**Geared AC servo drive, 400 W**

**Who it is for**
- Small machine builders who buy one robot or machine axis at a time from our catalogue. They want a servo motor, reduction and output gear in one unit that bolts on without alignment or greasing.
- We will also sell the motor alone, so its tooling can be shared.

**Output**
- 400 W motor rating; 600 rpm at the output, with 5.7 N·m continuous and 17 N·m peak
- Tooth force up to 660 N
- Backlash 15 arcmin at most
- 10,000 h at rated load without regreasing

**What it meets**
- Machine: aluminium plate 250 × 250 × 12 mm, 8 mm thick round a 59 H7 bore, four M5 threads on a 70 mm circle. The unit goes in from behind, output gear first.
- Rack: module 1, 20°, 6 mm wide, pitch line 28 mm from the output axis, middle 14 mm ahead of the mounting face
- Amplifier: three-phase, 129 V, 2.3 A continuous, 6.9 A peak. It needs 17-bit absolute position over RS-485 (5 V supply), with turns counted on its 3.6 V battery while switched off.
- Motor face: 60 mm servo frame, with four holes on a 70 mm circle, 50 mm pilot and 14 mm shaft

**Limits**
- Behind the plate: 200 mm long, 70 mm square about the output axis; leads and their outlets may stand out on one side
- Ahead of the mounting face: 32 mm
- 3 kg
- Air up to 40 °C; IP55
- Two leads, each at least 200 mm free, with plugs that can't be swapped; protective earth
- Motor exchanged with hand tools, without opening the greased gear space

**Business**
- 3,000 a year
- Works cost €300 at most

# The design

**Getting 5.7 N·m into a 70 mm square**

The space sets the layout, so I start there. 400 W at 3,000 rpm is 1.27 N·m. A rotor of 31.2 mm with a 51 mm core gives that at a mean air-gap shear of about 16 kPa (1.27 / (π/2 × 0.0312² × 0.051)), which a small closed motor can hold.

Could the motor drive the rack directly? 5.7 N·m needs 4.5 times the core, 229 mm. Grown to the full 70 mm square it still needs about 168 mm, plus some 84 mm for brackets and encoder, against 200 mm allowed. So there is a reduction: 3,000 to 600 rpm, 5:1.

A single pair of spur gears is the cheapest 5:1. With 18 and 90 teeth of module 0.6 its shafts lie 32 mm apart, and a 60 mm motor then reaches 62 mm from the output axis, where 35 is allowed. A planetary stage keeps everything on one axis: sun 18, three planets of 27, ring 72 teeth, and 1 + 72/18 = 5.

At peak the motor gives 3.8 N·m, so each sun mesh carries 3.8 / (3 × 0.0054) = 235 N. Over a 7 mm face that is about 180 MPa at the tooth root, and still 360 MPa if one planet takes double its share. Sun and planets are hobbed in 16MnCr5 and case-hardened.

The planets turn at 1,600 rpm on 4 mm pins, each loaded with 141 N at rated torque. A plain bush would run at 5 MPa and 0.34 m/s, close to what sintered bronze stands continuously. I take needle cages of 1.7 kN: (1,700/141)^(10/3) million turns is 42,000 h.

**Carrying the rack's force**

The rack fixes the output gear: 56 teeth of module 1, 6.5 mm wide. Its tip circle of 58 mm passes the 59 mm bore with 0.5 mm all round. At 660 N the tooth root sees about 250 MPa, so the gear is C45 with induction-hardened teeth. Its disc is pressed on the 16 mm shaft with 0.025 mm, good for about 30 N·m at a friction of 0.1, and a key backs it.

The gear hangs 12.5 mm ahead of its bearing. Two thin ball bearings side by side would resist the tilt over centres 7 mm apart. One crossed-roller bearing, 25 × 41 × 8, does it on a 32.7 mm roller circle. Radial load and tilt at rated torque add up to about 380 N against its 3.83 kN: some 60,000 h. Carrier and output shaft are one piece of tempered 42CrMo4, and a plate holds the pins' far ends.

The cost aim settles the housing. A separate ring gear would need a seat and a fastening, so I broach the teeth straight into the 42CrMo4 housing. The tooth gaps reach 44.6 mm and the bores on both sides are 45 mm, so the broach passes right through. The bearing's seat therefore can't be part of the housing. It sits in a pilot ring, which also fills the machine's 59 mm bore. A shim is picked so that the retainer clamps the split outer ring.

No gear floats. Sun and carrier are centred by 45 mm spigots, h6 in H6, with 0.01 to 0.04 mm of play. That saves parts, but planet sharing depends on accuracy. A planet that carries 1.5 times its share still makes about 10,800 h on its needles.

**A motor that comes off**

Cutting the sun on the motor shaft would save a bearing and a clamp, but every motor change would open the grease. Instead the sun is pressed into a hollow input shaft on its own sealed bearing in the adapter. The slit end of that shaft grips the motor's 14 mm shaft under a collar with one M4 screw, reached through a plugged 5 mm hole in the housing's side. The motor shaft is 24 mm long to keep the unit short.

Winding through narrow slots at this size wastes copper room. I split the stator into a toothed star and a yoke ring, so twelve ready-wound bobbins slide on from outside before the yoke closes them in. The price is a 0.5 mm bridge between the teeth at the bore, which leaks some flux. Each coil has 61 turns of 0.56 mm wire, four coils to a phase.

The rotor has eight poles in two rows staggered by 7.5° against cogging, with magnets glued on under a glass band and an air gap of 0.4 mm. The front bearing floats under a wave washer. The rear one is fixed, because the encoder's disc sits beside it.

A 17-bit step is under 1 µm on a 17 mm track radius, so the encoder is optical, with a glass disc on the shaft's rear end. A magnet on its hub lets the board count turns on the battery.

**What to tool and what to turn**

At 3,000 a year dies would weigh on the cost, but the bare motor shares its half. So the motor has die-cast brackets, an extruded frame, stamped laminations and moulded bobbins, encoder base and cover. The reducer belongs to this version only: adapter, housing, rings and shafts are turned from bar or tube without dies. Bearings, seals, clips, pins, magnets, encoder optics and screws are bought.

**Heat, water and leads**

Copper loss at rated current is 3 × 2.3² × 2.1 Ω × 1.4 when hot, about 47 W. The stator is potted and shrunk into the aluminium frame so that this reaches the machine plate. I estimate 100 to 112 °C at the frame in 40 °C air, with the winding below 130 °C; iron loss and the reducer's 40 W or so must still be added to that sum before release. Such a frame is too hot to touch, so a yellow hot-surface label sits on top of the frame, on the side that the leads keep open, and the manual must ask for a guard that lets air through wherever hands can reach the unit in the machine. The encoder board needs 125 °C parts. A small plug and socket rated for 85 °C would fall up to 27 °C short of the frame's heat, so the encoder lead's six cores are soldered straight to the board.

Against water there are lip seals on both shafts, O-rings on the adapter, pilot and cover screws, moulded gaskets under cover and power outlet, rubber pieces at the leads and the clamp's hole, and sealant on the other outer joints.

Both leads leave at the top. The power lead's jacket is crimped in a ferrule held by two screws, and a tie inside the cover stops a pull on the encoder lead. The plugs have four and nine ways, so they can't be swapped. The earth core has its own screw in the rear bracket.

**Putting it together**

Stator into the heated frame, pot, connect the power lead, add the rear bracket; rotor in from the front, front bracket, four tie bolts; then the encoder, its lead already soldered to the board, and the cover. The carrier is built with its planets, goes into the housing with bearing and pilot ring, and the retainer closes it. The output gear is pressed on while the housing is still open behind. Grease, adapter with sun, and motor follow. To change a motor: prop any hanging load, since the motor holds it only under power, switch off, let the motor cool, disconnect its leads, pull the rubber plug from the housing's side, slacken the clamp, undo four M5 screws. The joint needs fresh sealant afterwards.

**Against the brief**

- Power, speed and torque: 1.27 and 3.8 N·m × 5 × an assumed 90% give 5.7 and 17 N·m; to be tested. The peak is missed at 600 rpm: a hot phase needs 58 V + 6.9 A × 2.9 Ω = 78 V before inductance, and gets 129/√3 = 74 V. The winding's resistance and inductance must fall.
- Tooth force of 660 N: met by calculation at tooth, press fit and bearing, which sees about 1,160 N with the tilt against its 3.83 kN.
- Backlash: planet teeth thinned by 0.025 mm and up to 0.021 mm of needle play on a 13.5 mm radius make up to 12 arcmin; cutting errors come on top, so to be tested.
- 10,000 h: the output bearing reaches it by calculation, the needle cages only up to 1.5 times the even share. Pin and tooth tolerances must be shown to keep to that, or the sun must float; the other bearings, grease, seals and teeth are to be tested.
- Room: met, with 180 mm behind the mounting face, 62.4 mm square apart from the lead outlets on top, and 28.5 of 32 mm ahead.
- Mass: met on an estimate of 2.6 kg.
- Plate, rack and motor face: met, with pilot 59 h7, holes on 70 mm, gear radius 28 mm and its middle 14 mm ahead; motor pilot 50 h7, shaft 14 h6. Amplifier link and 17 bits: RS-485 driver and turn counter aren't in the model yet; to be added and tested.
- 40 °C and IP55: to be tested, once boot and grommet are EPDM; their NBR lasts only to about 100 °C.
- Leads: met, about 260 mm free at the shorter one, with unlike plugs and an earth core.
- Motor exchange: met, since hex keys do it and the sealed input bearing stays put.
- 3,000 a year: helped by the split between shared dies and turned parts, but the machine hours have to be worked out.
- €300: not costed; a priced parts list must come first. The ring gear in the housing, the reducer without dies and the shared motor dies serve it.

Two things I accept: there is no brake, so a hanging load needs one in the machine or it falls at a power cut, which the catalogue must say; and position is read at the motor, so the encoder doesn't see the gear's backlash.

design.py (build123d, millimetres) builds the pieces and their assembly, and ends with product, the parts list, where each made piece names the folder of its shop programs. Its other words: bodies: what moves as one, the first standing still; joins: how the copies of a body hold; joints: a tree, each at 0 in the pose drawn; couples: gears, screws, belts and cables; cables: drawn only; order: each copy with the way it comes from, and how far; show: about six seconds of the product at work; stands: false if it is held, hung or bolted down; mounted: what a wall, door or bench holds; set: formed after fitting; planet: wheels on a carrier; part_of: the larger machine; in_place: wound, tied or threaded where it sits; yearly: how many are made in a year; spec: the ratings, loads, sizes and flows of such a product; drives: what moves each axis; tolerances: datums, sizes and fits that matter, by piece. Part 1 of 3:

FILE: design.py
"""Geared AC servo drive: 400 W motor of the 60 mm frame, 5:1 planetary reducer and output spur gear."""
from math import acos, atan2, cos, degrees, hypot, pi, radians, sin, sqrt, tan

from build123d import *


# ---------------------------------------------------------------- general
SQUARE = 60  # 60 mm servo frame
BOLT_CIRCLE = 70  # 60 mm servo frame: four holes at 45 degrees
EDGE = 0.3  # broken edges
LEAD = 0.5  # lead-in chamfers
SPIGOT_PLAY = 0.03  # off the spigot, on the diameter
GEAR_SPIGOT_PLAY = 0.01  # off the two spigots that centre sun and carrier in the ring gear
BOND_GAP = 0.05  # glued seats, on the diameter
SEAT_OVER = 0.01  # k5 bearing seats
SEAT_UNDER = 0.005  # h5 seats of the crossed rollers and the encoder hub
PRESS = 0.025  # shaft over bore in a press fit
STOCK = 0.5  # on the faces of die castings that are machined
CAST_DRAFT, CORE_DRAFT, MOULD_DRAFT = 1.8, 3, 0.6
CLEARANCE = {2: 2.2, 2.5: 2.8, 3: 3.4, 4: 4.5, 5: 5.5}
PITCH = {2: 0.4, 2.5: 0.45, 3: 0.5, 4: 0.7, 5: 0.8}

# The motor's section: a square whose corners are grooved for the mounting screws
TOP_FLAT, SIDE_FLAT = 38, 34
GROOVE_ROOT, GROOVE_R, RIDGE_R = (20.8, 21.6), 3, 0.8

# ---------------------------------------------------------------- bought bearings, seals and clips
FRONT_BEARING = (15, 35, 11)  # 6202: bore, outside, width
REAR_BEARING = (12, 28, 8)  # 6001
INPUT_BEARING = (20, 32, 7)  # 6804
OUTPUT_BEARING = (25, 41, 8)  # crossed rollers
ROLLER_CIRCLE, ROLLER_D = 32.7, 3
MOTOR_SEAL = (15, 23, 3)
OUTPUT_SEAL = (30, 37, 4)
WAVE_WASHER = (29, 34.6, 0.4, 1.7)  # bore, outside, sheet, working height; 3.8 free, 60 N
CLIP_T, CLIP_SLOT = 1.2, 1.3  # DIN 472
REAR_CLIP = (29.4, 4.8, 2.9, 2, 5.4)  # DIN 472 28: groove, lug, width, plier hole, gap
INPUT_CLIP = (33.7, 3.3, 1.5, 6.6)  # JV 32, with inverted lugs, in the groove of DIN 472: groove, width, plier hole, gap
COLLAR_CLIP = (16.2, 3.8, 2.3, 1.7, 3.3)  # DIN 471 17
COLLAR_CLIP_T, COLLAR_CLIP_SLOT, COLLAR_CLIP_EDGE = 1, 1.1, 1.2
PILOT_O_RING = (55, 2)  # bore, cord
ADAPTER_O_RING = (42, 1.5)
SCREW_O_RING = (3, 1)  # on the plain shanks of the cover's screws
O_RING_DEPTH, O_RING_WIDTH = 0.8, 1.3  # of the groove, in cords

# ---------------------------------------------------------------- motor: brackets and frame
FLANGE_T, FLANGE_R, FLANGE_HOLE = 7, 4, 5.8
BRACKET_L = 18
PILOT_D, PILOT_L = 50, 3  # 60 mm servo frame: pilot 50 h7
SPIGOT_L = 2.5
FRONT_BOSS_D, FRONT_BOSS_END = 40.4, -15
FRONT_POCKET_D, FRONT_WEB = 53, 3.5
RESIN_ROOM_D, RESIN_ROOM_L = 53.5, 7  # the cast pocket's mouth is bored true to the spigot, clear of the potted windings
FACE_POCKET = (32, 44)  # in the pilot
SHAFT_WAY_D = 19
FRAME_L = 75
FRAME_RAW_BORE, FRAME_REAR_BORE = 52, 53
TIE_BOLT, TIE_BOLT_L, TIE_SINK, TIE_HEAD_BORE = (15.5, 25.5), 90, 8, 6
TIE_CHANNEL, TIE_SHANK, TIE_THREAD = 3.6, 2.7, 10
REAR_FLANGE_D, REAR_WEB, REAR_RIM = 55, 3, 2.5
REAR_LAND_D, REAR_LAND_H = 52, 0.3  # turned seat of the encoder
REAR_BOSS_D, REAR_BOSS_L, REAR_SHOULDER_D, REAR_SHOULDER_T = 34, 10.5, 24, 2
EAR_D, EAR_H = 5.6, 6
PAD_D, PAD_H = 5.6, SPIGOT_L  # screw bosses inside the rear bracket
EARTH_R, EARTH_ANGLE = 22, 20

# ---------------------------------------------------------------- motor: stator, 12 teeth, star and yoke ring
STATOR_D, STATOR_BORE, STATOR_SET = 56, 32, 3  # set: behind the frame's front face
SHRINK, DIE_WEAR = 0.08, 0.08  # yoke over the frame's bore, tight also at 110 C; what the blank may grow as its die wears
SHEET, SHEETS = 0.5, 102  # the stacks are counted to height, within half a sheet
STACK = SHEET * SHEETS
TEETH, TOOTH_W, BRIDGE, YOKE_FLAT, TOOTH_NOTCH, NOTCH_PLAY = 12, 4, 0.5, 25.2, 0.6, 0.1  # the yoke's bore has a flat over each coil
TOOTH_START = 180 / TEETH
TOOTH_TIP = YOKE_FLAT + TOOTH_NOTCH
BOBBIN_WALL, BOBBIN_PLAY = 0.8, (0.1, 0.6)  # play: across the tooth and along the stack
BOBBIN_IN, BOBBIN_IN_W = 16.4, 8.6  # the inner flange: from the axis, and wide
BOBBIN_CAP, BOBBIN_CAP_R = 1, 0.6  # over the tooth's ends
FLANGE_END, BOBBIN_END = 4.3, 5.9  # inner flange and outer ears, beyond the stack
LINER, LINER_R, LINER_GAP, LINER_LAP, LINER_OUT = 0.125, 0.2, 0.06, 0.4, 3  # film, bend, between two liners, over the flange, beyond the stack
WIRE = 0.56  # 0.63 over its enamel: 61 turns lie 12, 11, 12, 11, 9, 4 and 2 to a layer, where 63 have room
TERMINAL_PIN, TERMINAL_SQUARE, TERMINAL_AT = (1.1, 6), 0.8, (16, 2)  # over its corners and long; over its flats; on the bobbin
TERMINAL_SEAT, TERMINAL_SINK, TERMINAL_BLOCK_L = 1, 2.5, 3  # only a pin's four corners cut into the bobbin
BOARD_T = 1.6
RING_BOARD_D, RING_BOARD_BORE, TERMINAL_HOLE = 51, 29.4, 1.3
LEAD_R, LEAD_ANGLES = 22.5, (60, 90, 120)  # pins for the lead's phases
RESIN_COVER, RESIN_GAP, RESIN_BORE = 0.8, 0.5, 29  # over what is live; to the front bracket's boss and pocket; inside the terminal pins

# ---------------------------------------------------------------- motor: rotor, 8 poles in two staggered rows
SHAFT_D, SHAFT_L = 14, 24  # 60 mm servo frame: shaft 14 h6, cut short for this reducer
SEAL_TRACK_END, SEAL_LEAD = 3.5, 1  # the track runs 1.8 past the lip; a cone leads the lip onto it
SHAFT_COLLAR_D, CORE_BORE, STUB_D, STUB_L = 19, 16, 8, 7
STUB_FLAT, STUB_FLAT_L = 3.5, 4  # in line with the keyway, so that the encoder's hub keeps its angle to the magnets
TONGUE_W, TONGUE_H, TONGUE_PLAY = 3, 1.2, 0.15
POLES, CORE_AF, STAGGER = 8, 24.8, 7.5
MAGNET_W, MAGNET_T, MAGNET_EDGE = 10, 3, 1.2
ROTOR_D = 31.2  # over the band
BALANCE_D, BALANCE_T = 28.2, 2

# ---------------------------------------------------------------- encoder
HUB_D, HUB_FLANGE_D, HUB_FLANGE_T, HUB_SEAT, HUB_L = 15, 20, 2, 11, 13
HUB_SCREW_SEAT, HUB_SCREW_BORE, HUB_SET_SCREW_AT = 10, 6, 5.7
DISC_D, DISC_BORE, DISC_T, TRACK_R, DISC_PLAY = 40, 12, 1, 17, 0.3  # play: room to centre its tracks
TURN_MAGNET = (6.5, 12, 1.5)
BASE_D, BASE_BORE, BASE_T, BASE_SPIGOT_L, BASE_PLAY = 53.4, 20, 2, 1.5, 0.2  # play: room to bring the read head onto the tracks
POST_D, POST_H, POST_R, POST_ANGLES = 6, 13.7, 23.5, (90, 210, 330)  # the grating stands 0.5 off the disc
DOWEL_POST_D, DOWEL_D, DOWEL_PLAY, DOWEL_ANGLES = 4, 2.1, 0.02, (225, 315)  # they locate the board on both sides of the read head
LAMP_D, LAMP_L, LAMP_LEAD, HOLDER_D, HOLDER_H, HOLDER_SLOT = 4.7, 6.3, 4, 7.6, 6, 2.6
ENCODER_BOARD_D = 54
ARRAY, GRATING_T = (8, 6, 2.7), 0.5
LAMP_PAD, PAD_HOLE = (1.3, -24.5), 0.8
SIGNAL_PAD_Y, SIGNAL_PITCH, SIGNAL_END = 13, 2, 5.7  # six pads for the lead's cores; end: their straight last piece
COVER_L, COVER_GROW, COVER_WALL = 39, 0.4, 1.8
RIB_T, SIDE_RIB, GROOVE_RIB = 1.3, (26, 11), (23.6, 16)  # free edges of the two ribs that carry each screw's force to the frame
COVER_SCREW, COVER_SCREW_L, COVER_SCREW_THREAD, COVER_THREAD = (26.2, 14.4), 45, 25, 8
SEAT_D, SEAT_SINK, SEAT_BOSS_D, SEAT_BOSS_L = 8, 2, 11, 4.5
BLOCK_W, BLOCK_L, BLOCK_TOP, BLOCK_LEAN, BLOCK_R = 25, 17, 39, 8, 1.5
BLOCK_POCKET = (3.4, 6, 8.2)  # width, height, off centre
ENCODER_CABLE_D, ENCODER_CABLE_SET = 6.5, 8.4  # set: from the cover's back
GROMMET_D, GROMMET_L, GROMMET_SQUEEZE = 9.4, 8, 0.3  # squeeze: on the diameter, in the cover and on the cable
GASKET_T, GASKET_SQUEEZE, GASKET_GROW, GASKET_LIP = 1.5, 0.3, 1.2, 0.8

# ---------------------------------------------------------------- power outlet and nameplate
OUTLET_SET = 11  # from the frame's rear face
OUTLET_HOLE, OUTLET_SCREW = 6.2, 6.4
OUTLET_PAD, OUTLET_BED, OUTLET_PAD_R = (11.4, 18.2), (13.6, 19.6), 1.5  # the bed has room for the squeezed pad
BUSH_BORE, BUSH_ENDS = 4.6, (-3.5, 2.9)
SHELL = (14, 20, 12.5)  # along the motor, across, high
SHELL_STEPS = ((0.7, 2.2), (0.35, 10))  # foot and waist: how far they stand out, and how high
SHELL_WALL, SHELL_FLOOR, SHELL_R, SHELL_DRAFT = 1.1, 2.5, 1.6, 1
TAB_W, TAB_T, TAB_R = 7.5, 1.1, 1  # two tabs hook over the boot's flange
TAB_WALL, TAB_ROOT_R, TAB_RAMP = 0.8, 0.4, 1  # behind the flange; inside the hook; height of the flange's lead-in
SHELL_PANEL = (6.4, 0.25)  # sunk under each tab: high, deep
SHELL_SLOT, SHELL_SLOT_AT = (1.2, 5.5, 0.3), (4.9, 6)
BOOT_FLANGE_T, BOOT_H, BOOT_SKIRT, BOOT_WALL = 2, 18, 5.5, 1.4
BOOT_SQUEEZE, BOOT_BORE = 0.2, 6.2  # skirt over the shell, a side, and flange under the tabs; free bore for the lead
BOOT_FOOT, BOOT_TOP = (12.4, 16, 3), (11, 14.5, 4.5)  # along, across, corner radius
FERRULE_D, FERRULE_BORE, FERRULE_L, FERRULE_FLANGE = 8.2, 7.2, 8, (17, 9, 0.8)  # flange: round, over its flats, thick
CRIMP_BORE, CRIMP_SPAN = 6.4, (2.5, 6.5)  # the waist that grips the lead's jacket
POWER_CABLE_D, POWER_SLEEVE_D, CORE_D, SIGNAL_D = 7, 9, 1.5, 0.9
NAMEPLATE, NAMEPLATE_R, NAMEPLATE_SET = (30, 25, 0.2), 2, 2
WARNING, WARNING_R = (25, 0.2), 1.5  # the hot-surface label: side and thickness

# ---------------------------------------------------------------- reducer
ADAPTER_T, CORNER_D = 8, 79
RECESS_L, COLLAR_ROOM_D, COLLAR_ROOM_END = 3.5, 37, 16.5
INPUT_SHOULDER_D, ADAPTER_L, ADAPTER_O_RING_AT = 28.5, 27.7, 20
BARREL_D, BARREL_L, BARREL_CHAMFER, MOUNT_T, MOUNT_HOLE = 59, 29, 0.8, 8, 5.5
HOUSING_BORE = 45
RELIEF_D, RELIEF_L, RELIEF_CONE = 46, 8, 2  # the O-ring passes the key's hole untouched, and a cone squeezes it
ADAPTER_SCREW_CIRCLE, ADAPTER_SCREW_SEAT, ADAPTER_HEAD_BORE, ADAPTER_THREAD = 52, 5, 6.2, 7
ACCESS_D, PLUG_SEAT, PLUG_SEAT_W = 5, 24.7, 8.4  # the key's hole, and the flat seat of its plug
PLUG_D, PLUG_L, PLUG_HEAD = 5.4, 3.5, (7.5, 1.5)
MODULE, SUN_TEETH, PLANET_TEETH, FACE, BACKLASH = 0.6, 18, 27, 7, 0.025
TOOTH_LEAD = 0.4  # chamfer on the teeth's ends, which leads them into mesh
RING_TEETH = SUN_TEETH + 2 * PLANET_TEETH
RATIO = 1 + RING_TEETH / SUN_TEETH
ORBIT = MODULE * (SUN_TEETH + PLANET_TEETH) / 2
PLANET_ANGLES = (0, 120, 240)
PRESSURE_ANGLE = 20
PIN_D, PIN_L, PIN_SINK, PIN_HOLE_D = 4, 12, 2.3, 3.99  # each pin is pressed to the floor of its hole in the carrier
PLATE_HOLE_D, PLATE_HOLE_L, PLATE_LEAD, KNOCK_OUT_D = 4.01, 2, 0.2, 2.5  # a push fit, and blind, so that a pin can't wander
NEEDLE_D, NEEDLE_L, NEEDLES, CAGE_L, NEEDLE_PLAY = 1.5, 4.8, 7, 6.7, 0.02  # needle cage K 4 x 7 x 7 on an m6 pin
WASHER_D, WASHER_T, END_PLAY = 10, 0.3, 0.1
CARRIER_D, CARRIER_BORE, CARRIER_PLATE_T, CARRIER_WEB, CARRIER_SHOULDER = 36, 19.5, 2.5, 3.4, (30, 0.5)
PLANET_ROOM_D, CARRIER_SCREW_R, CARRIER_THREAD = 18.6, 14, 6.5
CLAMP_D, CLAMP_SET, SLIT_W = 17, 0.5, 1
INPUT_SHOULDER, INPUT_NOSE_D, SHAFT_END_GAP = (22, 2), 16.5, 0.7
TEETH_OVER = 0.5  # sun and ring reach past the planets
SUN_SHANK, SUN_SHANK_L, SUN_PRESS = 9, 6, 0.04  # the shank is pressed into the input shaft, and drives by friction
COLLAR_D, COLLAR_W, COLLAR_SCREW_OFF, COLLAR_SEAT, COLLAR_STEP = 32, 8, 12, 4.5, 8.2
COLLAR_FLAT, COLLAR_FLAT_ANGLE = 13.4, 115  # balances slit, seat and screw
NOSE_PILOT_D, NOSE_PILOT_L, PILOT_O_RING_AT = 59, 7, 1.7  # pilot 59 h7 for the machine's bore, which the gear passes first
PILOT_SPIGOT_L, PILOT_LIP_D = 4.5, 37.5
SHIM_T, NIP = 0.2, 0.04  # the shim is picked, 0.15 to 0.35, so that the bearing's split ring stands 0.03 to 0.08 proud of the retainer's seat
RETAINER_D, RETAINER_T, RETAINER_NOSE_D, RETAINER_L, RETAINER_BORE = 55, 2.5, 42.5, 4.6, 34
RETAINER_SCREWS, RETAINER_CIRCLE, RETAINER_START, RETAINER_THREAD = 8, 49.2, 68, 5  # eight clamp the split ring evenly
SLEEVE_L, SLEEVE_PRESS = 5.2, 0.04  # press: its bore under the bearing's
OUTPUT_D, OUTPUT_OUT, OUTPUT_THREAD, CENTRE_D = 16, 1.3, 12, 7.5  # output shaft 16, end thread M5
KEY, KEY_DEPTH, KEY_HUB_DEPTH, KEY_ANGLE = (5, 5, 16), 3, 2.3, -30  # DIN 6885 A
GEAR_MODULE, GEAR_TEETH, GEAR_FACE, GEAR_BACKLASH = 1, 56, 6.5, 0.06
GEAR_HUB_D, GEAR_L = 23.5, 16.5
SET_SCREW_ANGLE, SET_SCREW_AT = -60, 11.5  # from the keyway and from the back face
SET_SCREW, SET_SCREW_L, DIMPLE_D, DIMPLE_L = 3, 4, 3.2, 0.5  # the screw's point stands in a dimple

# ---------------------------------------------------------------- places along the axis, from the motor's mounting face
AXIS_HEIGHT = SQUARE / 2 + GASKET_GROW
FRAME_Z = -BRACKET_L - FRAME_L
STACK_FRONT = -BRACKET_L - STATOR_SET
STACK_REAR = STACK_FRONT - STACK
STACK_MIDDLE = STACK_FRONT - STACK / 2
RING_BOARD_Z = STACK_REAR - BOBBIN_END - BOARD_T
WAVE_Z = FRONT_BOSS_END + FRONT_BEARING[2]
MOTOR_SEAL_Z = PILOT_L - LEAD - MOTOR_SEAL[2]
REAR_BEARING_Z = FRAME_Z - REAR_WEB + REAR_SHOULDER_T
BASE_Z = FRAME_Z - REAR_WEB
ENCODER_BOARD_Z = BASE_Z - POST_H
COVER_Z = FRAME_Z - GASKET_T + GASKET_SQUEEZE
ENCODER_CABLE_Z = COVER_Z - COVER_L + ENCODER_CABLE_SET
OUTLET_Z = FRAME_Z + OUTLET_SET
COLLAR_Z = COLLAR_ROOM_END - CLAMP_SET - COLLAR_W
CLAMP_SCREW_Z = COLLAR_Z + COLLAR_W / 2
INPUT_Z = COLLAR_Z - COLLAR_CLIP_SLOT - COLLAR_CLIP_EDGE
INPUT_BEARING_Z = COLLAR_ROOM_END + 1
SUN_Z = SHAFT_L + SHAFT_END_GAP + SUN_SHANK_L
PLANET_Z = SUN_Z + TEETH_OVER
POST_L = FACE + 2 * (WASHER_T + END_PLAY)
CARRIER_Z = PLANET_Z + FACE + WASHER_T + END_PLAY
CARRIER_PLATE_Z = CARRIER_Z - POST_L - CARRIER_PLATE_T
OUTPUT_BEARING_Z = CARRIER_Z + CARRIER_WEB + CARRIER_SHOULDER[1]
RETAINER_Z = OUTPUT_BEARING_Z + OUTPUT_BEARING[2]
HOUSING_L = BARREL_L + MOUNT_T
MOUNT_Z = ADAPTER_T + HOUSING_L
GEAR_Z = RETAINER_Z + SLEEVE_L
KEY_Z = GEAR_Z + GEAR_L / 2


# ---------------------------------------------------------------- outlines and patterns
def polar(r, angle):
    return r * cos(radians(angle)), r * sin(radians(angle))


def ring_of(d, count, start=0):
    return [polar(d / 2, start + 360 * k / count) for k in range(count)]


def four(x, y):
    return [(x, y), (-x, y), (-x, -y), (x, -y)]


CORNER_HOLES = ring_of(BOLT_CIRCLE, 4, 45)
ADAPTER_SCREWS = ring_of(ADAPTER_SCREW_CIRCLE, 4, 45)
RETAINER_HOLES = ring_of(RETAINER_CIRCLE, RETAINER_SCREWS, RETAINER_START)
POSTS = [polar(POST_R, a) for a in POST_ANGLES]
DOWELS = [polar(POST_R, a) for a in DOWEL_ANGLES]
PLANETS = [polar(ORBIT, a) for a in PLANET_ANGLES]
CARRIER_SCREWS = [polar(CARRIER_SCREW_R, a + 60) for a in PLANET_ANGLES]
TOOTH_ANGLES = [TOOTH_START + 360 * k / TEETH for k in range(TEETH)]
TERMINALS = [polar(hypot(*TERMINAL_AT), a + side * degrees(atan2(*TERMINAL_AT[::-1]))) for a in TOOTH_ANGLES for side in (-1, 1)]
LEADS = [polar(LEAD_R, a) for a in LEAD_ANGLES]
LAMP_PADS = [(side * LAMP_PAD[0], LAMP_PAD[1]) for side in (-1, 1)]
SIGNAL_PADS = [((2.5 - k) * SIGNAL_PITCH, SIGNAL_PAD_Y) for k in range(6)]  # +5 V, ground, the RS-485 pair, battery, shield


def stepped(start, *steps, bore=False):
    """The (radius, z) corners of a shaft or bore from start through steps (diameter, end, chamfer); the edges that stand out are chamfered."""
    points, way = [], -1 if bore else 1
    for k, (d, end, *given) in enumerate(steps):
        c = given[0] if given else EDGE
        before, after = (min(c, max(way * (d - steps[n][0]) / 4, 0)) if 0 <= n < len(steps) else c for n in (k - 1, k + 1))
        before, after = (x if x >= 0.1 and d else 0 for x in (before, after))
        points += [(d / 2 - way * before, start)] * bool(before) + [(d / 2, start + before), (d / 2, end - after)] + [(d / 2 - way * after, end)] * bool(after)
        start = end
    return points


def half_section(outside, bore=None):
    """What is revolved about Z: the face between two rows of (radius, z), or between one and the axis."""
    bore = bore or [(0, outside[0][1]), (0, outside[-1][1])]
    with BuildSketch(Plane.XZ) as section:
        with BuildLine():
            Polyline(*outside, *bore[::-1], close=True)
        make_face()
    return section.sketch


def band(d0, d1, z0, z1):
    """The half section of a ring or groove."""
    return half_section([(d1 / 2, z0), (d1 / 2, z1)], [(d0 / 2, z0), (d0 / 2, z1)])


def o_ring_groove(d, cord, start):
    """Floor diameter, start and end of the groove for an O-ring on a spigot of d."""
    return d - 2 * O_RING_DEPTH * cord, start, start + round(O_RING_WIDTH * cord, 1)


def motor_section(grow=0.0, z=0.0):
    """The motor's grooved square, grown all round."""
    corner = [(SQUARE / 2, SIDE_FLAT / 2), GROOVE_ROOT, (TOP_FLAT / 2, SQUARE / 2)]
    half = corner + [(-x, y) for x, y in corner[::-1]]
    with BuildSketch(Plane.XY.offset(z)) as section:
        Polygon(*half, *[(-x, -y) for x, y in half], align=None)
        if grow:
            offset(amount=grow, kind=Kind.INTERSECTION)
        fillet(section.vertices().sort_by_distance((0, 0, 0))[:4], GROOVE_R - grow)
        ridges = [v for v in section.vertices() if max(abs(v.X), abs(v.Y)) > SQUARE / 2 + grow - 0.01]
        fillet(ridges, max(RIDGE_R + grow, 0.5))
    return section.sketch


def gear_flank(module, teeth, thinner=0.0, tip=1.0, root=1.25):
    """(radius, angle from the tooth's middle) along one involute flank, from root to tip."""
    pitch = module * teeth / 2
    base = pitch * cos(radians(PRESSURE_ANGLE))
    involute = lambda r: tan(acos(base / r)) - acos(base / r)
    low, high = max(base, pitch - root * module), pitch + tip * module
    half = (pi * module / 2 - thinner) / (2 * pitch) + involute(pitch)
    return [(r, degrees(half - involute(r))) for r in (low, (low + high) / 2, high)]


def gear_section(module, teeth, thinner=0.0, tip=1.0, root=1.25, z=0.0):
    """A spur gear with a tooth on +X."""
    flank, floor, step = gear_flank(module, teeth, thinner, tip, root), module * (teeth / 2 - root), 360 / teeth
    with BuildSketch(Plane.XY.offset(z)) as section:
        with BuildLine():
            for k in range(teeth):
                rise, fall = ([polar(r, k * step + side * a) for r, a in flank] for side in (-1, 1))
                foot, heel, toe = (polar(floor, k * step + a) for a in (-flank[0][1], flank[0][1], step - flank[0][1]))
                if flank[0][0] > floor + 0.01:
                    Line(foot, rise[0])
                    Line(fall[0], heel)
                ThreePointArc(*rise)
                ThreePointArc(rise[-1], polar(flank[-1][0], k * step), fall[-1])
                ThreePointArc(*fall[::-1])
                ThreePointArc(heel, polar(floor, (k + 0.5) * step), toe)
        make_face()
    return section.sketch


def tapped(size, depth):
    """The half section of a blind tapped hole that runs from the origin toward -Z: thread, tap drill and its point."""
    core, drilled = (size - PITCH[size]) / 2, depth + 4 * PITCH[size]
    return half_section([(size / 2, 0), (size / 2, -depth), (core, -depth), (core, -drilled)], [(0, 0), (0, -drilled - core * tan(radians(20)))])


def tapped_hole(size, depth):
    with BuildPart() as hole:
        revolve(tapped(size, depth), Axis.Z)
    return hole.part


def facing(z, way=1):
    """The plane at z that looks along +Z or -Z."""
    return Plane((0, 0, z), (1, 0, 0), (0, 0, way))


def lean(height, angle):
    return abs(height) * tan(radians(angle))


# ---------------------------------------------------------------- motor housing
FRONT_SPIGOT_END = -BRACKET_L - SPIGOT_L
FRONT_BORE = stepped(FRONT_BOSS_END, (FRONT_BEARING[1], WAVE_Z + WAVE_WASHER[3], LEAD), (SHAFT_WAY_D, MOTOR_SEAL_Z), (MOTOR_SEAL[1], PILOT_L, LEAD), bore=True)
FRONT_SPIGOT = stepped(FRONT_SPIGOT_END, (STATOR_D - SPIGOT_PLAY, -BRACKET_L, LEAD), (CORNER_D, -BRACKET_L + 1, 0))[:-1]
FRONT_PILOT = stepped(-1, (2 * SQUARE, 0, 0), (PILOT_D - SPIGOT_PLAY / 2, PILOT_L, LEAD))[1:]
RESIN_ROOM = [(RESIN_ROOM_D / 2, FRONT_SPIGOT_END), (RESIN_ROOM_D / 2, FRONT_SPIGOT_END + RESIN_ROOM_L), (RESIN_ROOM_D / 2 - 1, FRONT_SPIGOT_END + RESIN_ROOM_L + 1)]
FRONT_CAST_PARTING = WAVE_Z + WAVE_WASHER[3] - STOCK


def front_bracket_casting():
    rear, front, boss = FRONT_SPIGOT_END - STOCK, PILOT_L + STOCK, FRONT_BOSS_END
    with BuildPart() as casting:
        with BuildSketch(Plane.XY.offset(-FLANGE_T)):
            RectangleRounded(SQUARE, SQUARE, FLANGE_R)
        extrude(amount=FLANGE_T + STOCK, taper=CAST_DRAFT)
        neck = BRACKET_L + STOCK - FLANGE_T
        loft([motor_section(0, -FLANGE_T), motor_section(-lean(neck, CAST_DRAFT), -FLANGE_T - neck)], ruled=True)
        for z, d, height in ((STOCK, PILOT_D, PILOT_L), (-BRACKET_L - STOCK, STATOR_D, -SPIGOT_L)):
            with BuildSketch(Plane.XY.offset(z)):
                Circle(d / 2 + STOCK)
            extrude(amount=height, taper=CORE_DRAFT)
        # room for the end windings, round the bearing's boss
        wall, hub = FRONT_POCKET_D / 2, FRONT_BOSS_D / 2
        seat, seal = FRONT_BEARING[1] / 2 - STOCK, MOTOR_SEAL[1] / 2 - STOCK
        pocket = [(wall, rear), (wall - lean(rear + FRONT_WEB, CORE_DRAFT), -FRONT_WEB), (hub + lean(boss + FRONT_WEB, CORE_DRAFT), -FRONT_WEB), (hub, boss)]
        way, floor = SHAFT_WAY_D / 2 - STOCK, MOTOR_SEAL_Z + STOCK
        bore = [(seat, boss), (seat - lean(boss - FRONT_CAST_PARTING, CORE_DRAFT), FRONT_CAST_PARTING), (way - 0.2, FRONT_CAST_PARTING), (way, floor), (seal - 0.3, floor), (seal, front)]
        revolve(half_section(pocket + bore), Axis.Z, mode=Mode.SUBTRACT)
        inner, outer = (d / 2 for d in FACE_POCKET)
        revolve(half_section([(outer - STOCK, 0), (outer, front)], [(inner + STOCK, 0), (inner, front)]), Axis.Z, mode=Mode.SUBTRACT)
        floors = [e for e in casting.edges().filter_by(GeomType.CIRCLE) if e.radius > inner and (abs(e.center().Z + FRONT_WEB) < 0.01 or abs(e.center().Z) < 0.01)]
        fillet(floors, 1)
    return casting.part


def make_front_bracket():
    with BuildPart() as bracket:
        add(front_bracket_casting())
        revolve(half_section([(SQUARE, 0), (SQUARE, PILOT_L + 1)], [*FRONT_PILOT[1:], (0, PILOT_L), (0, PILOT_L + 1)]), Axis.Z, mode=Mode.SUBTRACT)
        revolve(half_section([(SQUARE, FRONT_SPIGOT_END - 1), (SQUARE, -BRACKET_L)], [(0, FRONT_SPIGOT_END - 1), (0, FRONT_SPIGOT_END), *FRONT_SPIGOT[:-1]]), Axis.Z, mode=Mode.SUBTRACT)
        revolve(half_section(FRONT_BORE), Axis.Z, mode=Mode.SUBTRACT)
        revolve(half_section(RESIN_ROOM, [(RESIN_ROOM[-1][0], FRONT_SPIGOT_END)]), Axis.Z, mode=Mode.SUBTRACT)
        with Locations(*CORNER_HOLES):
            Hole(FLANGE_HOLE / 2, FLANGE_T)
        with Locations(*four(*TIE_BOLT)):
            CounterBoreHole(CLEARANCE[3] / 2, TIE_HEAD_BORE / 2, TIE_SINK, BRACKET_L)
    return bracket.part


FRAME_BORE = stepped(0, (FRAME_REAR_BORE, STACK_REAR - FRAME_Z), (STATOR_D, FRAME_L), bore=True)


def frame_profile():
    """The extruded section, with four open channels for the tie bolts."""
    with BuildSketch() as profile:
        add(motor_section())
        Circle(FRAME_RAW_BORE / 2, mode=Mode.SUBTRACT)
        for x, y in four(*TIE_BOLT):
            SlotCenterPoint((0.9 * x, 0.9 * y), (x, y), TIE_CHANNEL, mode=Mode.SUBTRACT)
    return profile.sketch


def make_frame():
    with BuildPart() as frame:
        extrude(frame_profile(), FRAME_L)
        revolve(half_section(FRAME_BORE), Axis.Z, mode=Mode.SUBTRACT)
        with Locations(facing(0, -1)), Locations(*four(*COVER_SCREW)):
            add(tapped_hole(3, COVER_THREAD), mode=Mode.SUBTRACT)
        with Locations(Plane((0, SQUARE / 2, OUTLET_SET), (1, 0, 0), (0, 1, 0))):
            Hole(OUTLET_HOLE / 2, SQUARE / 4)
            with GridLocations(2 * OUTLET_SCREW, 1, 2, 1):
                Hole(2 / 2, SQUARE / 4)
    return frame.part


REAR_SEAT = REAR_SHOULDER_T - REAR_WEB
REAR_BORE = stepped(-REAR_WEB, (REAR_SHOULDER_D, REAR_SEAT), (REAR_BEARING[1], REAR_BOSS_L), bore=True)
REAR_SPIGOT = stepped(-1, (CORNER_D, 0, 0), (FRAME_REAR_BORE - SPIGOT_PLAY, SPIGOT_L, LEAD))[1:]
REAR_GROOVE = (REAR_CLIP[0], REAR_SEAT + REAR_BEARING[2], REAR_SEAT + REAR_BEARING[2] + CLIP_SLOT)
EARTH = polar(EARTH_R, EARTH_ANGLE)


def rear_bracket_casting():
    cast_face = REAR_LAND_H - REAR_WEB
    with BuildPart() as casting:
        with BuildSketch(Plane.XY.offset(STOCK)):
            Circle(REAR_FLANGE_D / 2)
        extrude(amount=cast_face - STOCK, taper=CORE_DRAFT)
        with BuildSketch(Plane.XY.offset(cast_face)):
            Circle(REAR_LAND_D / 2)
        extrude(amount=-REAR_LAND_H - STOCK, taper=CORE_DRAFT)
        with BuildSketch(Plane.XY.offset(STOCK)):
            with Locations(*four(*TIE_BOLT)):
                Circle(EAR_D / 2)
        extrude(amount=-EAR_H - STOCK, taper=CAST_DRAFT)
        with BuildSketch(Plane.XY.offset(STOCK)):  # necks tie the ears to the flange
            for x, y in four(*TIE_BOLT):
                with Locations((0.94 * x, 0.94 * y)):
                    Rectangle(EAR_D - 1.4, EAR_D - 0.6, rotation=degrees(atan2(y, x)))
        extrude(amount=cast_face - STOCK, taper=CORE_DRAFT)
        rim, hub = FRAME_REAR_BORE / 2, REAR_BOSS_D / 2
        revolve(half_section([(rim + STOCK, STOCK), (rim + STOCK - 0.2, SPIGOT_L)], [(rim - REAR_RIM - 0.2, STOCK), (rim - REAR_RIM, SPIGOT_L)]), Axis.Z)
        revolve(half_section([(hub + lean(REAR_BOSS_L, CAST_DRAFT), STOCK), (hub, REAR_BOSS_L)]), Axis.Z)
        fillet([e for e in casting.edges().filter_by(GeomType.CIRCLE) if hub < e.radius < rim and abs(e.center().Z - STOCK) < 0.01], 0.8)
        with BuildSketch(Plane.XY.offset(STOCK)):
            with Locations(*POSTS, EARTH):
                Circle(PAD_D / 2)
        extrude(amount=PAD_H - STOCK, taper=CORE_DRAFT)
        seat, way = REAR_BEARING[1] / 2 - STOCK, REAR_SHOULDER_D / 2 - STOCK
        revolve(half_section([(way, -REAR_WEB - STOCK), (way - 0.2, REAR_SEAT + STOCK), (seat - lean(REAR_BOSS_L, CORE_DRAFT), REAR_SEAT + STOCK), (seat, REAR_BOSS_L)]), Axis.Z, mode=Mode.SUBTRACT)
    return casting.part


def make_rear_bracket():
    with BuildPart() as bracket:
        add(rear_bracket_casting())
        revolve(half_section([(SQUARE, 0), (SQUARE, SPIGOT_L)], REAR_SPIGOT[1:]), Axis.Z, mode=Mode.SUBTRACT)
        revolve(band(0, REAR_LAND_D + 1, -EAR_H, -REAR_WEB), Axis.Z, mode=Mode.SUBTRACT)
        revolve(half_section(REAR_BORE), Axis.Z, mode=Mode.SUBTRACT)
        revolve(band(REAR_SHOULDER_D, *REAR_GROOVE), Axis.Z, mode=Mode.SUBTRACT)
        with Locations(*four(*TIE_BOLT), EARTH):
            Hole(3 / 2)
        with Locations(*POSTS):
            Hole(2.5 / 2)
    return bracket.part


TIE_HEAD_D, TIE_HEAD_H, TIE_KEY, TIE_SOCKET = 5.5, 3, 2.5, 1.7  # as ISO 4762 M3


def make_tie_bolt():
    with BuildPart() as bolt:
        revolve(half_section(stepped(-TIE_BOLT_L, (3, TIE_THREAD - TIE_BOLT_L, 0.1), (TIE_SHANK, 0), (TIE_HEAD_D, TIE_HEAD_H, 0.2))), Axis.Z)
        with BuildSketch(Plane.XY.offset(TIE_HEAD_H)):
            RegularPolygon(TIE_KEY / 2, 6, major_radius=False)
        extrude(amount=-TIE_SOCKET, mode=Mode.SUBTRACT)
    return bolt.part


def make_nameplate():
    with BuildPart() as plate:
        with BuildSketch():
            RectangleRounded(*NAMEPLATE[:2], NAMEPLATE_R)
        extrude(amount=NAMEPLATE[2])
    return plate.part


def make_warning_label():
    """A triangle that warns of the hot frame; its print isn't drawn."""
    with BuildPart() as label:
        with BuildSketch() as outline:
            RegularPolygon(WARNING[0] / sqrt(3), 3, rotation=90)
            fillet(outline.vertices(), WARNING_R)
        extrude(amount=WARNING[1])
    return label.part


# ---------------------------------------------------------------- stator
def make_star_lamination():
    with BuildPart() as star:
        with BuildSketch():
            Circle(STATOR_BORE / 2 + BRIDGE)
            with PolarLocations(0, TEETH):
                Rectangle(TOOTH_TIP, TOOTH_W, align=(Align.MIN, Align.CENTER))
            Circle(STATOR_BORE / 2, mode=Mode.SUBTRACT)
        extrude(amount=SHEET)
    return star.part


def make_yoke_lamination():
    with BuildPart() as yoke:
        with BuildSketch():
            Circle((STATOR_D + SHRINK) / 2)
            RegularPolygon(YOKE_FLAT, TEETH, major_radius=False, rotation=TOOTH_START, mode=Mode.SUBTRACT)
            with PolarLocations(0, TEETH):
                Rectangle(TOOTH_TIP + NOTCH_PLAY / 2, TOOTH_W + NOTCH_PLAY, align=(Align.MIN, Align.CENTER), mode=Mode.SUBTRACT)
        extrude(amount=SHEET)
    return yoke.part


# Bobbin, liners and coil lie on the tooth that points along +X
BOBBIN_HOLE = (TOOTH_W + BOBBIN_PLAY[0], STACK + BOBBIN_PLAY[1])
COIL_HOLE = (BOBBIN_HOLE[0] + 2 * LINER, BOBBIN_HOLE[1] + 2 * BOBBIN_CAP)
COIL_SPAN = (BOBBIN_IN + BOBBIN_WALL, TOOTH_TIP - BOBBIN_WALL)
FLANK_L = COIL_HOLE[1] - 2 * BOBBIN_CAP_R
TERMINAL_TOP = -STACK / 2 - FLANGE_END
TERMINAL_PAIR = [(TERMINAL_AT[0], side * TERMINAL_AT[1]) for side in (-1, 1)]


def slot_side(x, inside):
    """The y of a line that runs so far inside the slot's middle."""
    return x * tan(radians(TOOTH_START)) - inside / cos(radians(TOOTH_START))


# The liner's middle line: along the tooth, along the yoke, and back down the slot's middle
LINER_PATH = [*[(x, (BOBBIN_HOLE[0] + LINER) / 2) for x in (COIL_SPAN[0], COIL_SPAN[1] + LINER / 2)],
              *[(x, slot_side(x, (LINER_GAP + LINER) / 2)) for x in (COIL_SPAN[1] + LINER / 2, COIL_SPAN[0] - LINER_LAP)]]
LINER_NOTCH = COIL_HOLE[0] / 2 + 2 * LINER_R


def make_bobbin():
    """Its long sides are open for the liners, which leave the wire more room than a moulded wall; its ears pass the yoke's notch."""
    rim = TERMINAL_SEAT / 2 + BOBBIN_WALL
    with BuildPart() as bobbin:
        for x, end, width, length in ((BOBBIN_IN, TOOTH_TIP, TOOTH_W, COIL_HOLE[1]), (BOBBIN_IN, COIL_SPAN[0], BOBBIN_IN_W, STACK + 2 * FLANGE_END), (COIL_SPAN[1], TOOTH_TIP, TOOTH_W, STACK + 2 * BOBBIN_END)):
            with BuildSketch(Plane.YZ.offset(x)):  # end caps, inner flange, outer ears
                RectangleRounded(width, length, BOBBIN_CAP_R)
                Rectangle(*BOBBIN_HOLE, mode=Mode.SUBTRACT)
            extrude(amount=end - x)
        with BuildSketch(Plane.XY.offset(TERMINAL_TOP)):  # the terminal pins' block
            with Locations((TERMINAL_AT[0] - rim, 0)):
                Rectangle(COIL_SPAN[0] - TERMINAL_AT[0] + rim, 2 * (TERMINAL_AT[1] + rim), align=(Align.MIN, Align.CENTER))
        extrude(amount=TERMINAL_BLOCK_L)
        with Locations(facing(TERMINAL_TOP, -1)), Locations(*TERMINAL_PAIR):
            Hole(TERMINAL_SEAT / 2, TERMINAL_SINK)
    return bobbin.part


def make_slot_liner():
    """It wraps one side of a coil against tooth, yoke and the next phase; its last leg is opened for the winding."""
    with BuildPart() as liner:
        with BuildSketch():
            with BuildLine():
                FilletPolyline(*LINER_PATH, radius=LINER_R + LINER / 2)
            trace(line_width=LINER)
        extrude(amount=STACK / 2 + LINER_OUT, both=True)
        with BuildSketch(Plane.XZ.offset(-LINER_NOTCH)):  # the leg on the tooth ends where the wire turns
            Rectangle(STATOR_D, 2 * STACK)
            Rectangle(STATOR_D, FLANK_L, mode=Mode.SUBTRACT)
        extrude(amount=LINER_NOTCH, mode=Mode.SUBTRACT)
    return liner.part


def make_coil():
    with BuildPart() as coil:
        for x in COIL_SPAN:
            build = slot_side(x, LINER_GAP / 2 + LINER) - COIL_HOLE[0] / 2
            with BuildSketch(Plane.YZ.offset(x)):
                RectangleRounded(*(v + 2 * build for v in COIL_HOLE), BOBBIN_CAP_R + build)
        loft(ruled=True)
        with BuildSketch(Plane.YZ.offset(COIL_SPAN[0])):
            RectangleRounded(*COIL_HOLE, BOBBIN_CAP_R)
        extrude(amount=COIL_SPAN[1] - COIL_SPAN[0], mode=Mode.SUBTRACT)
        chamfer(coil.faces().sort_by(Axis.X)[-1].edges(), LINER_R)
        with BuildSketch(Plane.XY.offset(TERMINAL_TOP)):  # start and finish are wrapped twice round their pins
            with Locations(*TERMINAL_PAIR):
                Circle(TERMINAL_PIN[0] / 2 + WIRE)
                Circle(TERMINAL_PIN[0] / 2, mode=Mode.SUBTRACT)
        extrude(amount=-2 * WIRE)
        with BuildSketch(Plane.YZ.offset(TERMINAL_AT[0] + (TERMINAL_PIN[0] + WIRE) / 2)):
            with Locations(*[(y, TERMINAL_TOP - 0.6 * WIRE) for _, y in TERMINAL_PAIR]):
                Circle(WIRE / 2)
        extrude(amount=0.8 * (COIL_SPAN[1] - COIL_SPAN[0]))
    return coil.part


def make_connection_board():
    with BuildPart() as board:
        with BuildSketch():
            Circle(RING_BOARD_D / 2)
            Circle(RING_BOARD_BORE / 2, mode=Mode.SUBTRACT)
            with Locations(*TERMINALS, *LEADS):
                Circle(TERMINAL_HOLE / 2, mode=Mode.SUBTRACT)
        extrude(amount=BOARD_T)
    return board.part


RESIN_FRONT, RESIN_REAR = STACK_FRONT + BOBBIN_END + RESIN_COVER, RING_BOARD_Z - RESIN_COVER
RESIN_D, RESIN_STEP = FRONT_POCKET_D - RESIN_GAP, STACK_REAR - FLANGE_END + TERMINAL_BLOCK_L
FRONT_RESIN = [(STATOR_BORE / 2, STACK_FRONT), (STATOR_BORE / 2, FRONT_BOSS_END - RESIN_GAP), (FRONT_BOSS_D / 2 + RESIN_GAP, FRONT_BOSS_END - RESIN_GAP), (FRONT_BOSS_D / 2 + 2 * RESIN_GAP, RESIN_FRONT),
               (RESIN_D / 2 - lean(RESIN_FRONT - STACK_FRONT, CORE_DRAFT / 2), RESIN_FRONT), (RESIN_D / 2, STACK_FRONT)]
REAR_RESIN = [(STATOR_BORE / 2, STACK_REAR), (STATOR_BORE / 2, RESIN_STEP), (RESIN_BORE / 2, RESIN_STEP), (RESIN_BORE / 2, RESIN_REAR), (RING_BOARD_D / 2, RESIN_REAR),
              (FRAME_REAR_BORE / 2, RING_BOARD_Z + BOARD_T / 2), (FRAME_REAR_BORE / 2, STACK_REAR)]


def terminal_room():
    """What the connection board, the pins with their solder and the wires' ends take of the resin."""
    with BuildPart() as room:
        revolve(band(RING_BOARD_BORE, RING_BOARD_D, RING_BOARD_Z, RING_BOARD_Z + BOARD_T), Axis.Z)
        with BuildSketch(Plane.XY.offset(RING_BOARD_Z + BOARD_T)):
            with PolarLocations(RESIN_BORE / 2 + EDGE, TEETH, TOOTH_START):
                Rectangle(COIL_SPAN[1] - TERMINAL_AT[0], 2 * (TERMINAL_AT[1] + TERMINAL_PIN[0] / 2 + WIRE + 0.1), align=(Align.MIN, Align.CENTER))
        extrude(amount=BOBBIN_END - FLANGE_END + 0.1)
        with BuildSketch(Plane.XY.offset(STACK_MIDDLE + TERMINAL_TOP + TERMINAL_SINK)):
            with Locations(*TERMINALS):
                Circle(TERMINAL_PIN[0] / 2)
        extrude(amount=-TERMINAL_PIN[1])
        with BuildSketch(Plane.XY.offset(RING_BOARD_Z)):
            with Locations(*LEADS):
                Circle(TERMINAL_PIN[0] / 2)
        extrude(amount=-RESIN_COVER)
    return room.part


def make_potting(section, *potted):
    """One end of the resin, which is poured in the frame round a mandrel; what it fills in the slots and between the wires isn't drawn"""
    with BuildPart() as resin:
        revolve(half_section(section[:-1], section[-1:]), Axis.Z)
        with BuildSketch(Plane.XY.offset(STACK_MIDDLE)):
            for flat, mode in ((YOKE_FLAT, Mode.ADD), (BOBBIN_IN, Mode.SUBTRACT)):
                RegularPolygon(flat, TEETH, major_radius=False, mode=mode)
        extrude(amount=STACK / 2 + LINER_OUT, both=True, mode=Mode.SUBTRACT)
        for piece in potted:
            add(piece, mode=Mode.SUBTRACT)
    return resin.part


# ---------------------------------------------------------------- rotor
SHAFT_REAR = REAR_BEARING_Z - STUB_L
CORE_SEAT_END = REAR_BEARING_Z + REAR_BEARING[2]
HUB_THREAD = 8.5
MOTOR_SHAFT_STEPS = (
    (STUB_D - SEAT_UNDER, REAR_BEARING_Z + 0.2),
    (REAR_BEARING[0] + SEAT_OVER, CORE_SEAT_END),
    (CORE_BORE - BOND_GAP, STACK_FRONT + BALANCE_T),
    (SHAFT_COLLAR_D, FRONT_BOSS_END),
    (FRONT_BEARING[0] + SEAT_OVER, SEAL_TRACK_END + SEAL_LEAD),
    (SHAFT_D - SEAT_OVER, SHAFT_L, LEAD),
)
MOTOR_SHAFT_OUTSIDE = [*stepped(SHAFT_REAR, *MOTOR_SHAFT_STEPS[:-1])[:-2], (MOTOR_SHAFT_STEPS[-2][0] / 2, SEAL_TRACK_END), *stepped(SHAFT_REAR, *MOTOR_SHAFT_STEPS)[-3:]]
KEYWAY_FLOOR = CORE_BORE / 2 - TONGUE_H - TONGUE_PLAY
KEYWAY_W = TONGUE_W + TONGUE_PLAY


def make_motor_shaft():
    with BuildPart() as shaft:
        revolve(half_section(MOTOR_SHAFT_OUTSIDE), Axis.Z)
        with BuildSketch(Plane.YZ.offset(KEYWAY_FLOOR)):  # for the laminations' tongues
            SlotCenterPoint((0, (CORE_SEAT_END + STACK_FRONT) / 2), (0, STACK_FRONT), KEYWAY_W)
        extrude(amount=SHAFT_COLLAR_D, mode=Mode.SUBTRACT)
        with Locations((STUB_FLAT, 0, SHAFT_REAR)):
            Box(STUB_D, STUB_D, STUB_FLAT_L, align=(Align.MIN, Align.CENTER, Align.MIN), mode=Mode.SUBTRACT)
        with Locations(facing(SHAFT_REAR, -1)):
            add(tapped_hole(3, HUB_THREAD), mode=Mode.SUBTRACT)
    return shaft.part


def make_rotor_lamination():
    """The tongue stands half the stagger off a pole, so the second half of the stack, turned over, is staggered."""
    with BuildPart() as lamination:
        with BuildSketch():
            RegularPolygon(CORE_AF / 2, POLES, major_radius=False, rotation=180 / POLES + STAGGER / 2)
            Circle(CORE_BORE / 2, mode=Mode.SUBTRACT)
            with Locations((CORE_BORE / 2, 0)):
                Rectangle(2 * TONGUE_H, TONGUE_W)
        extrude(amount=SHEET)
    return lamination.part


BALANCE_OUTSIDE = stepped(0, (BALANCE_D, BALANCE_T, 0.2))
BALANCE_INSIDE = stepped(0, (CORE_BORE, BALANCE_T), bore=True)


def make_balance_ring():
    """It closes an end of the magnet rows, and is spot-drilled when the rotor is balanced."""
    with BuildPart() as ring:
        revolve(half_section(BALANCE_OUTSIDE, BALANCE_INSIDE), Axis.Z)
    return ring.part


def make_magnet():
    """A loaf, whose thin edges keep cogging low."""
    with BuildPart() as magnet:
        with BuildSketch():
            with BuildLine():
                Polyline((MAGNET_EDGE, MAGNET_W / 2), (0, MAGNET_W / 2), (0, -MAGNET_W / 2), (MAGNET_EDGE, -MAGNET_W / 2))
                ThreePointArc((MAGNET_EDGE, -MAGNET_W / 2), (MAGNET_T, 0), (MAGNET_EDGE, MAGNET_W / 2))
            make_face()
        extrude(amount=STACK / 2)
    return magnet.part


def make_ring(bore, outside, width):
    """A plain ring: band, washer, shim, code disc, ring magnet or bead of grease."""
    with BuildPart() as ring:
        revolve(band(bore, outside, 0, width), Axis.Z)
    return ring.part


# ---------------------------------------------------------------- encoder; +Z of hub, base and board points to the rear
HUB_OUTSIDE = stepped(0, (HUB_D, HUB_SEAT - HUB_FLANGE_T), (HUB_FLANGE_D, HUB_SEAT), (DISC_BORE - DISC_PLAY, HUB_L))
HUB_BORE = stepped(0, (STUB_D, STUB_L + LEAD), (CLEARANCE[3], HUB_SCREW_SEAT, 0), (HUB_SCREW_BORE, HUB_L, 0), bore=True)


def make_encoder_hub():
    with BuildPart() as hub:
        revolve(half_section(HUB_OUTSIDE, HUB_BORE), Axis.Z)
        with BuildSketch(Plane.YZ):
            with Locations((0, HUB_SET_SCREW_AT)):
                Circle(SET_SCREW / 2)
        extrude(amount=-HUB_D, mode=Mode.SUBTRACT)
    return hub.part

def make_encoder_base():
    with BuildPart() as base:
        with BuildSketch():
            Circle(BASE_D / 2)
        extrude(amount=BASE_T, taper=1)
        with BuildSketch():
            Circle((REAR_SHOULDER_D - BASE_PLAY) / 2)
        extrude(amount=-BASE_SPIGOT_L, taper=1)
        with BuildSketch(Plane.XY.offset(BASE_T)):
            with Locations(*POSTS):
                Circle(POST_D / 2)
            with Locations(*DOWELS):
                Circle(DOWEL_POST_D / 2)
        extrude(amount=POST_H - BASE_T, taper=1)
        with Locations(*[(*p, POST_H) for p in DOWELS]):
            peg, high = (DOWEL_D - DOWEL_PLAY) / 2, BOARD_T + EDGE
            Cone(peg, peg - lean(high, MOULD_DRAFT), high, align=(Align.CENTER, Align.CENTER, Align.MIN))
        chamfer(base.faces().group_by(Axis.Z)[-1].edges(), EDGE)
        with BuildSketch(Plane.XY.offset(BASE_T)):
            with Locations((0, -TRACK_R)):
                Circle(HOLDER_D / 2)
        extrude(amount=HOLDER_H - BASE_T, taper=1)
        with BuildSketch(Plane.XY.offset(BASE_T)):  # the lamp's seat, slotted for its leads
            with Locations((0, -TRACK_R)):
                Circle((LAMP_D + BOND_GAP) / 2)
                Rectangle(HOLDER_SLOT, HOLDER_D, align=(Align.CENTER, Align.MAX))
        extrude(amount=HOLDER_H - BASE_T, taper=-MOULD_DRAFT, mode=Mode.SUBTRACT)
        with BuildSketch(Plane.XY.offset(-BASE_SPIGOT_L)):
            Circle(BASE_BORE / 2)
        extrude(amount=BASE_SPIGOT_L + BASE_T, taper=1, mode=Mode.SUBTRACT)
        with BuildSketch():
            with Locations(*POSTS):
                Circle(CLEARANCE[2.5] / 2 + lean(POST_H, MOULD_DRAFT))
        extrude(amount=POST_H, taper=MOULD_DRAFT, mode=Mode.SUBTRACT)
    return base.part


def make_encoder_board():
    with BuildPart() as board:
        with BuildSketch():
            Circle(ENCODER_BOARD_D / 2)
            with Locations(*POSTS):
                Circle(2.7 / 2, mode=Mode.SUBTRACT)
            with Locations(*DOWELS):
                Circle(DOWEL_D / 2, mode=Mode.SUBTRACT)
            with Locations(*LAMP_PADS, *SIGNAL_PADS):
                Circle(PAD_HOLE / 2, mode=Mode.SUBTRACT)
        extrude(amount=BOARD_T)
    return board.part


def make_lamp():
    with BuildPart() as lamp:
        Cylinder(LAMP_D / 2, LAMP_L, align=(Align.CENTER, Align.CENTER, Align.MIN))
        fillet(lamp.edges().sort_by(Axis.Z)[-1], 0.4 * LAMP_D)
        with BuildSketch(Plane.XZ):
            with Locations((-0.7, 1), (0.7, 1)):
                Circle(0.25)
        extrude(amount=LAMP_LEAD)
    return lamp.part


def make_block(length, width, height):
    """A plain bought block: sensor or grating."""
    with BuildPart() as block:
        Box(length, width, height, align=(Align.CENTER, Align.CENTER, Align.MIN))
    return block.part


O_RING_SEAT = (SCREW_O_RING[0] + 2 * O_RING_DEPTH * SCREW_O_RING[1], O_RING_WIDTH * SCREW_O_RING[1])  # it squeezes the ring a fifth between cover and shank


def cover_ribs():
    """The ribs' ends, in the plane of the cover's rim."""
    with BuildSketch() as ribs:
        with Locations(SIDE_RIB):
            Rectangle(2 * COVER_WALL, RIB_T, align=(Align.MIN, Align.CENTER))
        with Locations(GROOVE_RIB):
            Rectangle(RIB_T, 2 * COVER_WALL + LEAD, align=(Align.CENTER, Align.MIN))
        mirror(about=Plane.YZ)
        mirror(about=Plane.XZ)
    return ribs.sketch


def screw_seats(d, z):
    """The notches for the screws' heads, which run out at the cover's sides."""
    with BuildSketch(Plane.XY.offset(z)) as seats:
        for x, y in four(*COVER_SCREW):
            SlotCenterPoint((1.15 * x, 1.15 * y), (x, y), d)
    return seats.sketch


def cover_room():
    """The hollow of the encoder cover."""
    depth, grow = COVER_L - COVER_WALL, COVER_GROW - COVER_WALL
    with BuildPart() as room:
        loft([motor_section(grow), motor_section(grow - lean(depth, MOULD_DRAFT), -depth)], ruled=True)
        extrude(cover_ribs(), depth, dir=(0, 0, -1), taper=-MOULD_DRAFT, mode=Mode.SUBTRACT)
        extrude(screw_seats(SEAT_BOSS_D, -COVER_L), SEAT_BOSS_L, taper=2, mode=Mode.SUBTRACT)
    return room.part


def make_encoder_cover():
    top, back = SQUARE / 2 + COVER_GROW - COVER_WALL / 2, -COVER_L
    with BuildPart() as cover:
        loft([motor_section(COVER_GROW), motor_section(COVER_GROW - lean(COVER_L, MOULD_DRAFT), back)], ruled=True)
        # the cable's block
        with BuildPart() as block:
            inward = lean(BLOCK_TOP - top, BLOCK_LEAN)
            for y, less in ((top, 0), (BLOCK_TOP, inward)):
                with BuildSketch(Plane((0, y, back), (1, 0, 0), (0, 1, 0))):
                    Rectangle(BLOCK_W - 2 * less, BLOCK_L - less, align=(Align.CENTER, Align.MAX))
            loft(ruled=True)
            fillet([e for e in block.edges() if e.center().Y > top + 0.1 and e.center().Z > back + 0.1], BLOCK_R)
        add(cover_room(), mode=Mode.SUBTRACT)
        with BuildSketch():  # the ribs' feet land on the frame inside the gasket, and set its squeeze
            add(cover_ribs())
            add(motor_section(COVER_GROW - COVER_WALL - 0.1), mode=Mode.INTERSECT)
        extrude(amount=GASKET_T - GASKET_SQUEEZE, taper=MOULD_DRAFT)
        extrude(screw_seats(SEAT_D, back + SEAT_SINK), -SEAT_SINK, taper=-5, mode=Mode.SUBTRACT)
        with Locations(facing(back + SEAT_SINK, -1)), Locations(*four(*COVER_SCREW)):
            CounterBoreHole(CLEARANCE[3] / 2, O_RING_SEAT[0] / 2, O_RING_SEAT[1], SEAT_BOSS_L)
        with BuildSketch(Plane.XY.offset(back)):  # the block is cored out from behind
            with Locations((0, BLOCK_TOP - COVER_WALL - BLOCK_POCKET[1] / 2)), GridLocations(2 * BLOCK_POCKET[2], 1, 2, 1):
                RectangleRounded(*BLOCK_POCKET[:2], 0.8)
        extrude(amount=BLOCK_L - inward - COVER_WALL, taper=1, mode=Mode.SUBTRACT)
        with Locations(Plane((0, BLOCK_TOP, back + ENCODER_CABLE_SET), (1, 0, 0), (0, 1, 0))):
            with Locations((0, 0, -GROMMET_L)):
                Cone(GROMMET_D / 2 - lean(GROMMET_L, MOULD_DRAFT), GROMMET_D / 2, GROMMET_L, align=(Align.CENTER, Align.CENTER, Align.MIN), mode=Mode.SUBTRACT)
            Hole(ENCODER_CABLE_D / 2 + EDGE, BLOCK_TOP - top + COVER_WALL)
    return cover.part


def make_cover_gasket():
    """Drawn at its free thickness; its lip wraps the cover's rim."""
    with BuildPart() as gasket:
        extrude(motor_section(GASKET_GROW), -GASKET_T - GASKET_LIP)
        extrude(motor_section(COVER_GROW - COVER_WALL), -GASKET_T, mode=Mode.SUBTRACT)
        extrude(motor_section(COVER_GROW, -GASKET_T), -GASKET_LIP, mode=Mode.SUBTRACT)
    return gasket.part


def make_grommet():
    """Drawn at its free size."""
    r, bore = (GROMMET_D + GROMMET_SQUEEZE) / 2, (ENCODER_CABLE_D - GROMMET_SQUEEZE) / 2
    with BuildPart() as grommet:
        revolve(half_section([(r - LEAD, 0), (r, 2 * LEAD), (r, GROMMET_L), (r - 1, GROMMET_L + LEAD)], [(bore, 0), (bore, GROMMET_L + LEAD)]), Axis.Z)
    return grommet.part


# ---------------------------------------------------------------- power outlet; +Z points up, X along the motor
SHELL_ROOM = (SHELL[0] - 2 * SHELL_WALL, SHELL[1] - 2 * SHELL_WALL)
WAIST_Y = SHELL[1] / 2 + SHELL_STEPS[1][0]
HOOK_Y, HOOK_Z = WAIST_Y - TAB_WALL, SHELL[2] + BOOT_FLANGE_T - BOOT_SQUEEZE


def shell_room():
    with BuildPart() as room:
        with BuildSketch(Plane.XY.offset(SHELL[2])):
            RectangleRounded(*SHELL_ROOM, 0.8)
        extrude(amount=SHELL_FLOOR - SHELL[2], taper=SHELL_DRAFT)
        fillet(room.faces().sort_by(Axis.Z)[0].edges(), EDGE)
    return room.part


def shell_side_cuts(side):
    """What a side core forms: the panel under the tab and the slot beside it."""
    with BuildPart() as cuts:
        for x, (wide, high, deep) in ((0, (TAB_W, *SHELL_PANEL)), (-SHELL_SLOT_AT[0], SHELL_SLOT)):
            with BuildSketch(Plane((x, side * (WAIST_Y - deep), SHELL_SLOT_AT[1]), (1, 0, 0), (0, side, 0))):
                RectangleRounded(wide, high, 0.4)
            extrude(amount=2, taper=-3)
    return cuts.part


def hook_room():
    """What a side core clears under the tabs for the boot's flange."""
    with BuildPart() as room:
        with BuildSketch(Plane.YZ.offset(-TAB_W / 2)):
            RectangleRounded(2 * HOOK_Y, 2 * HOOK_Z, TAB_ROOT_R)
        extrude(amount=TAB_W, taper=SHELL_DRAFT)
    return room.part
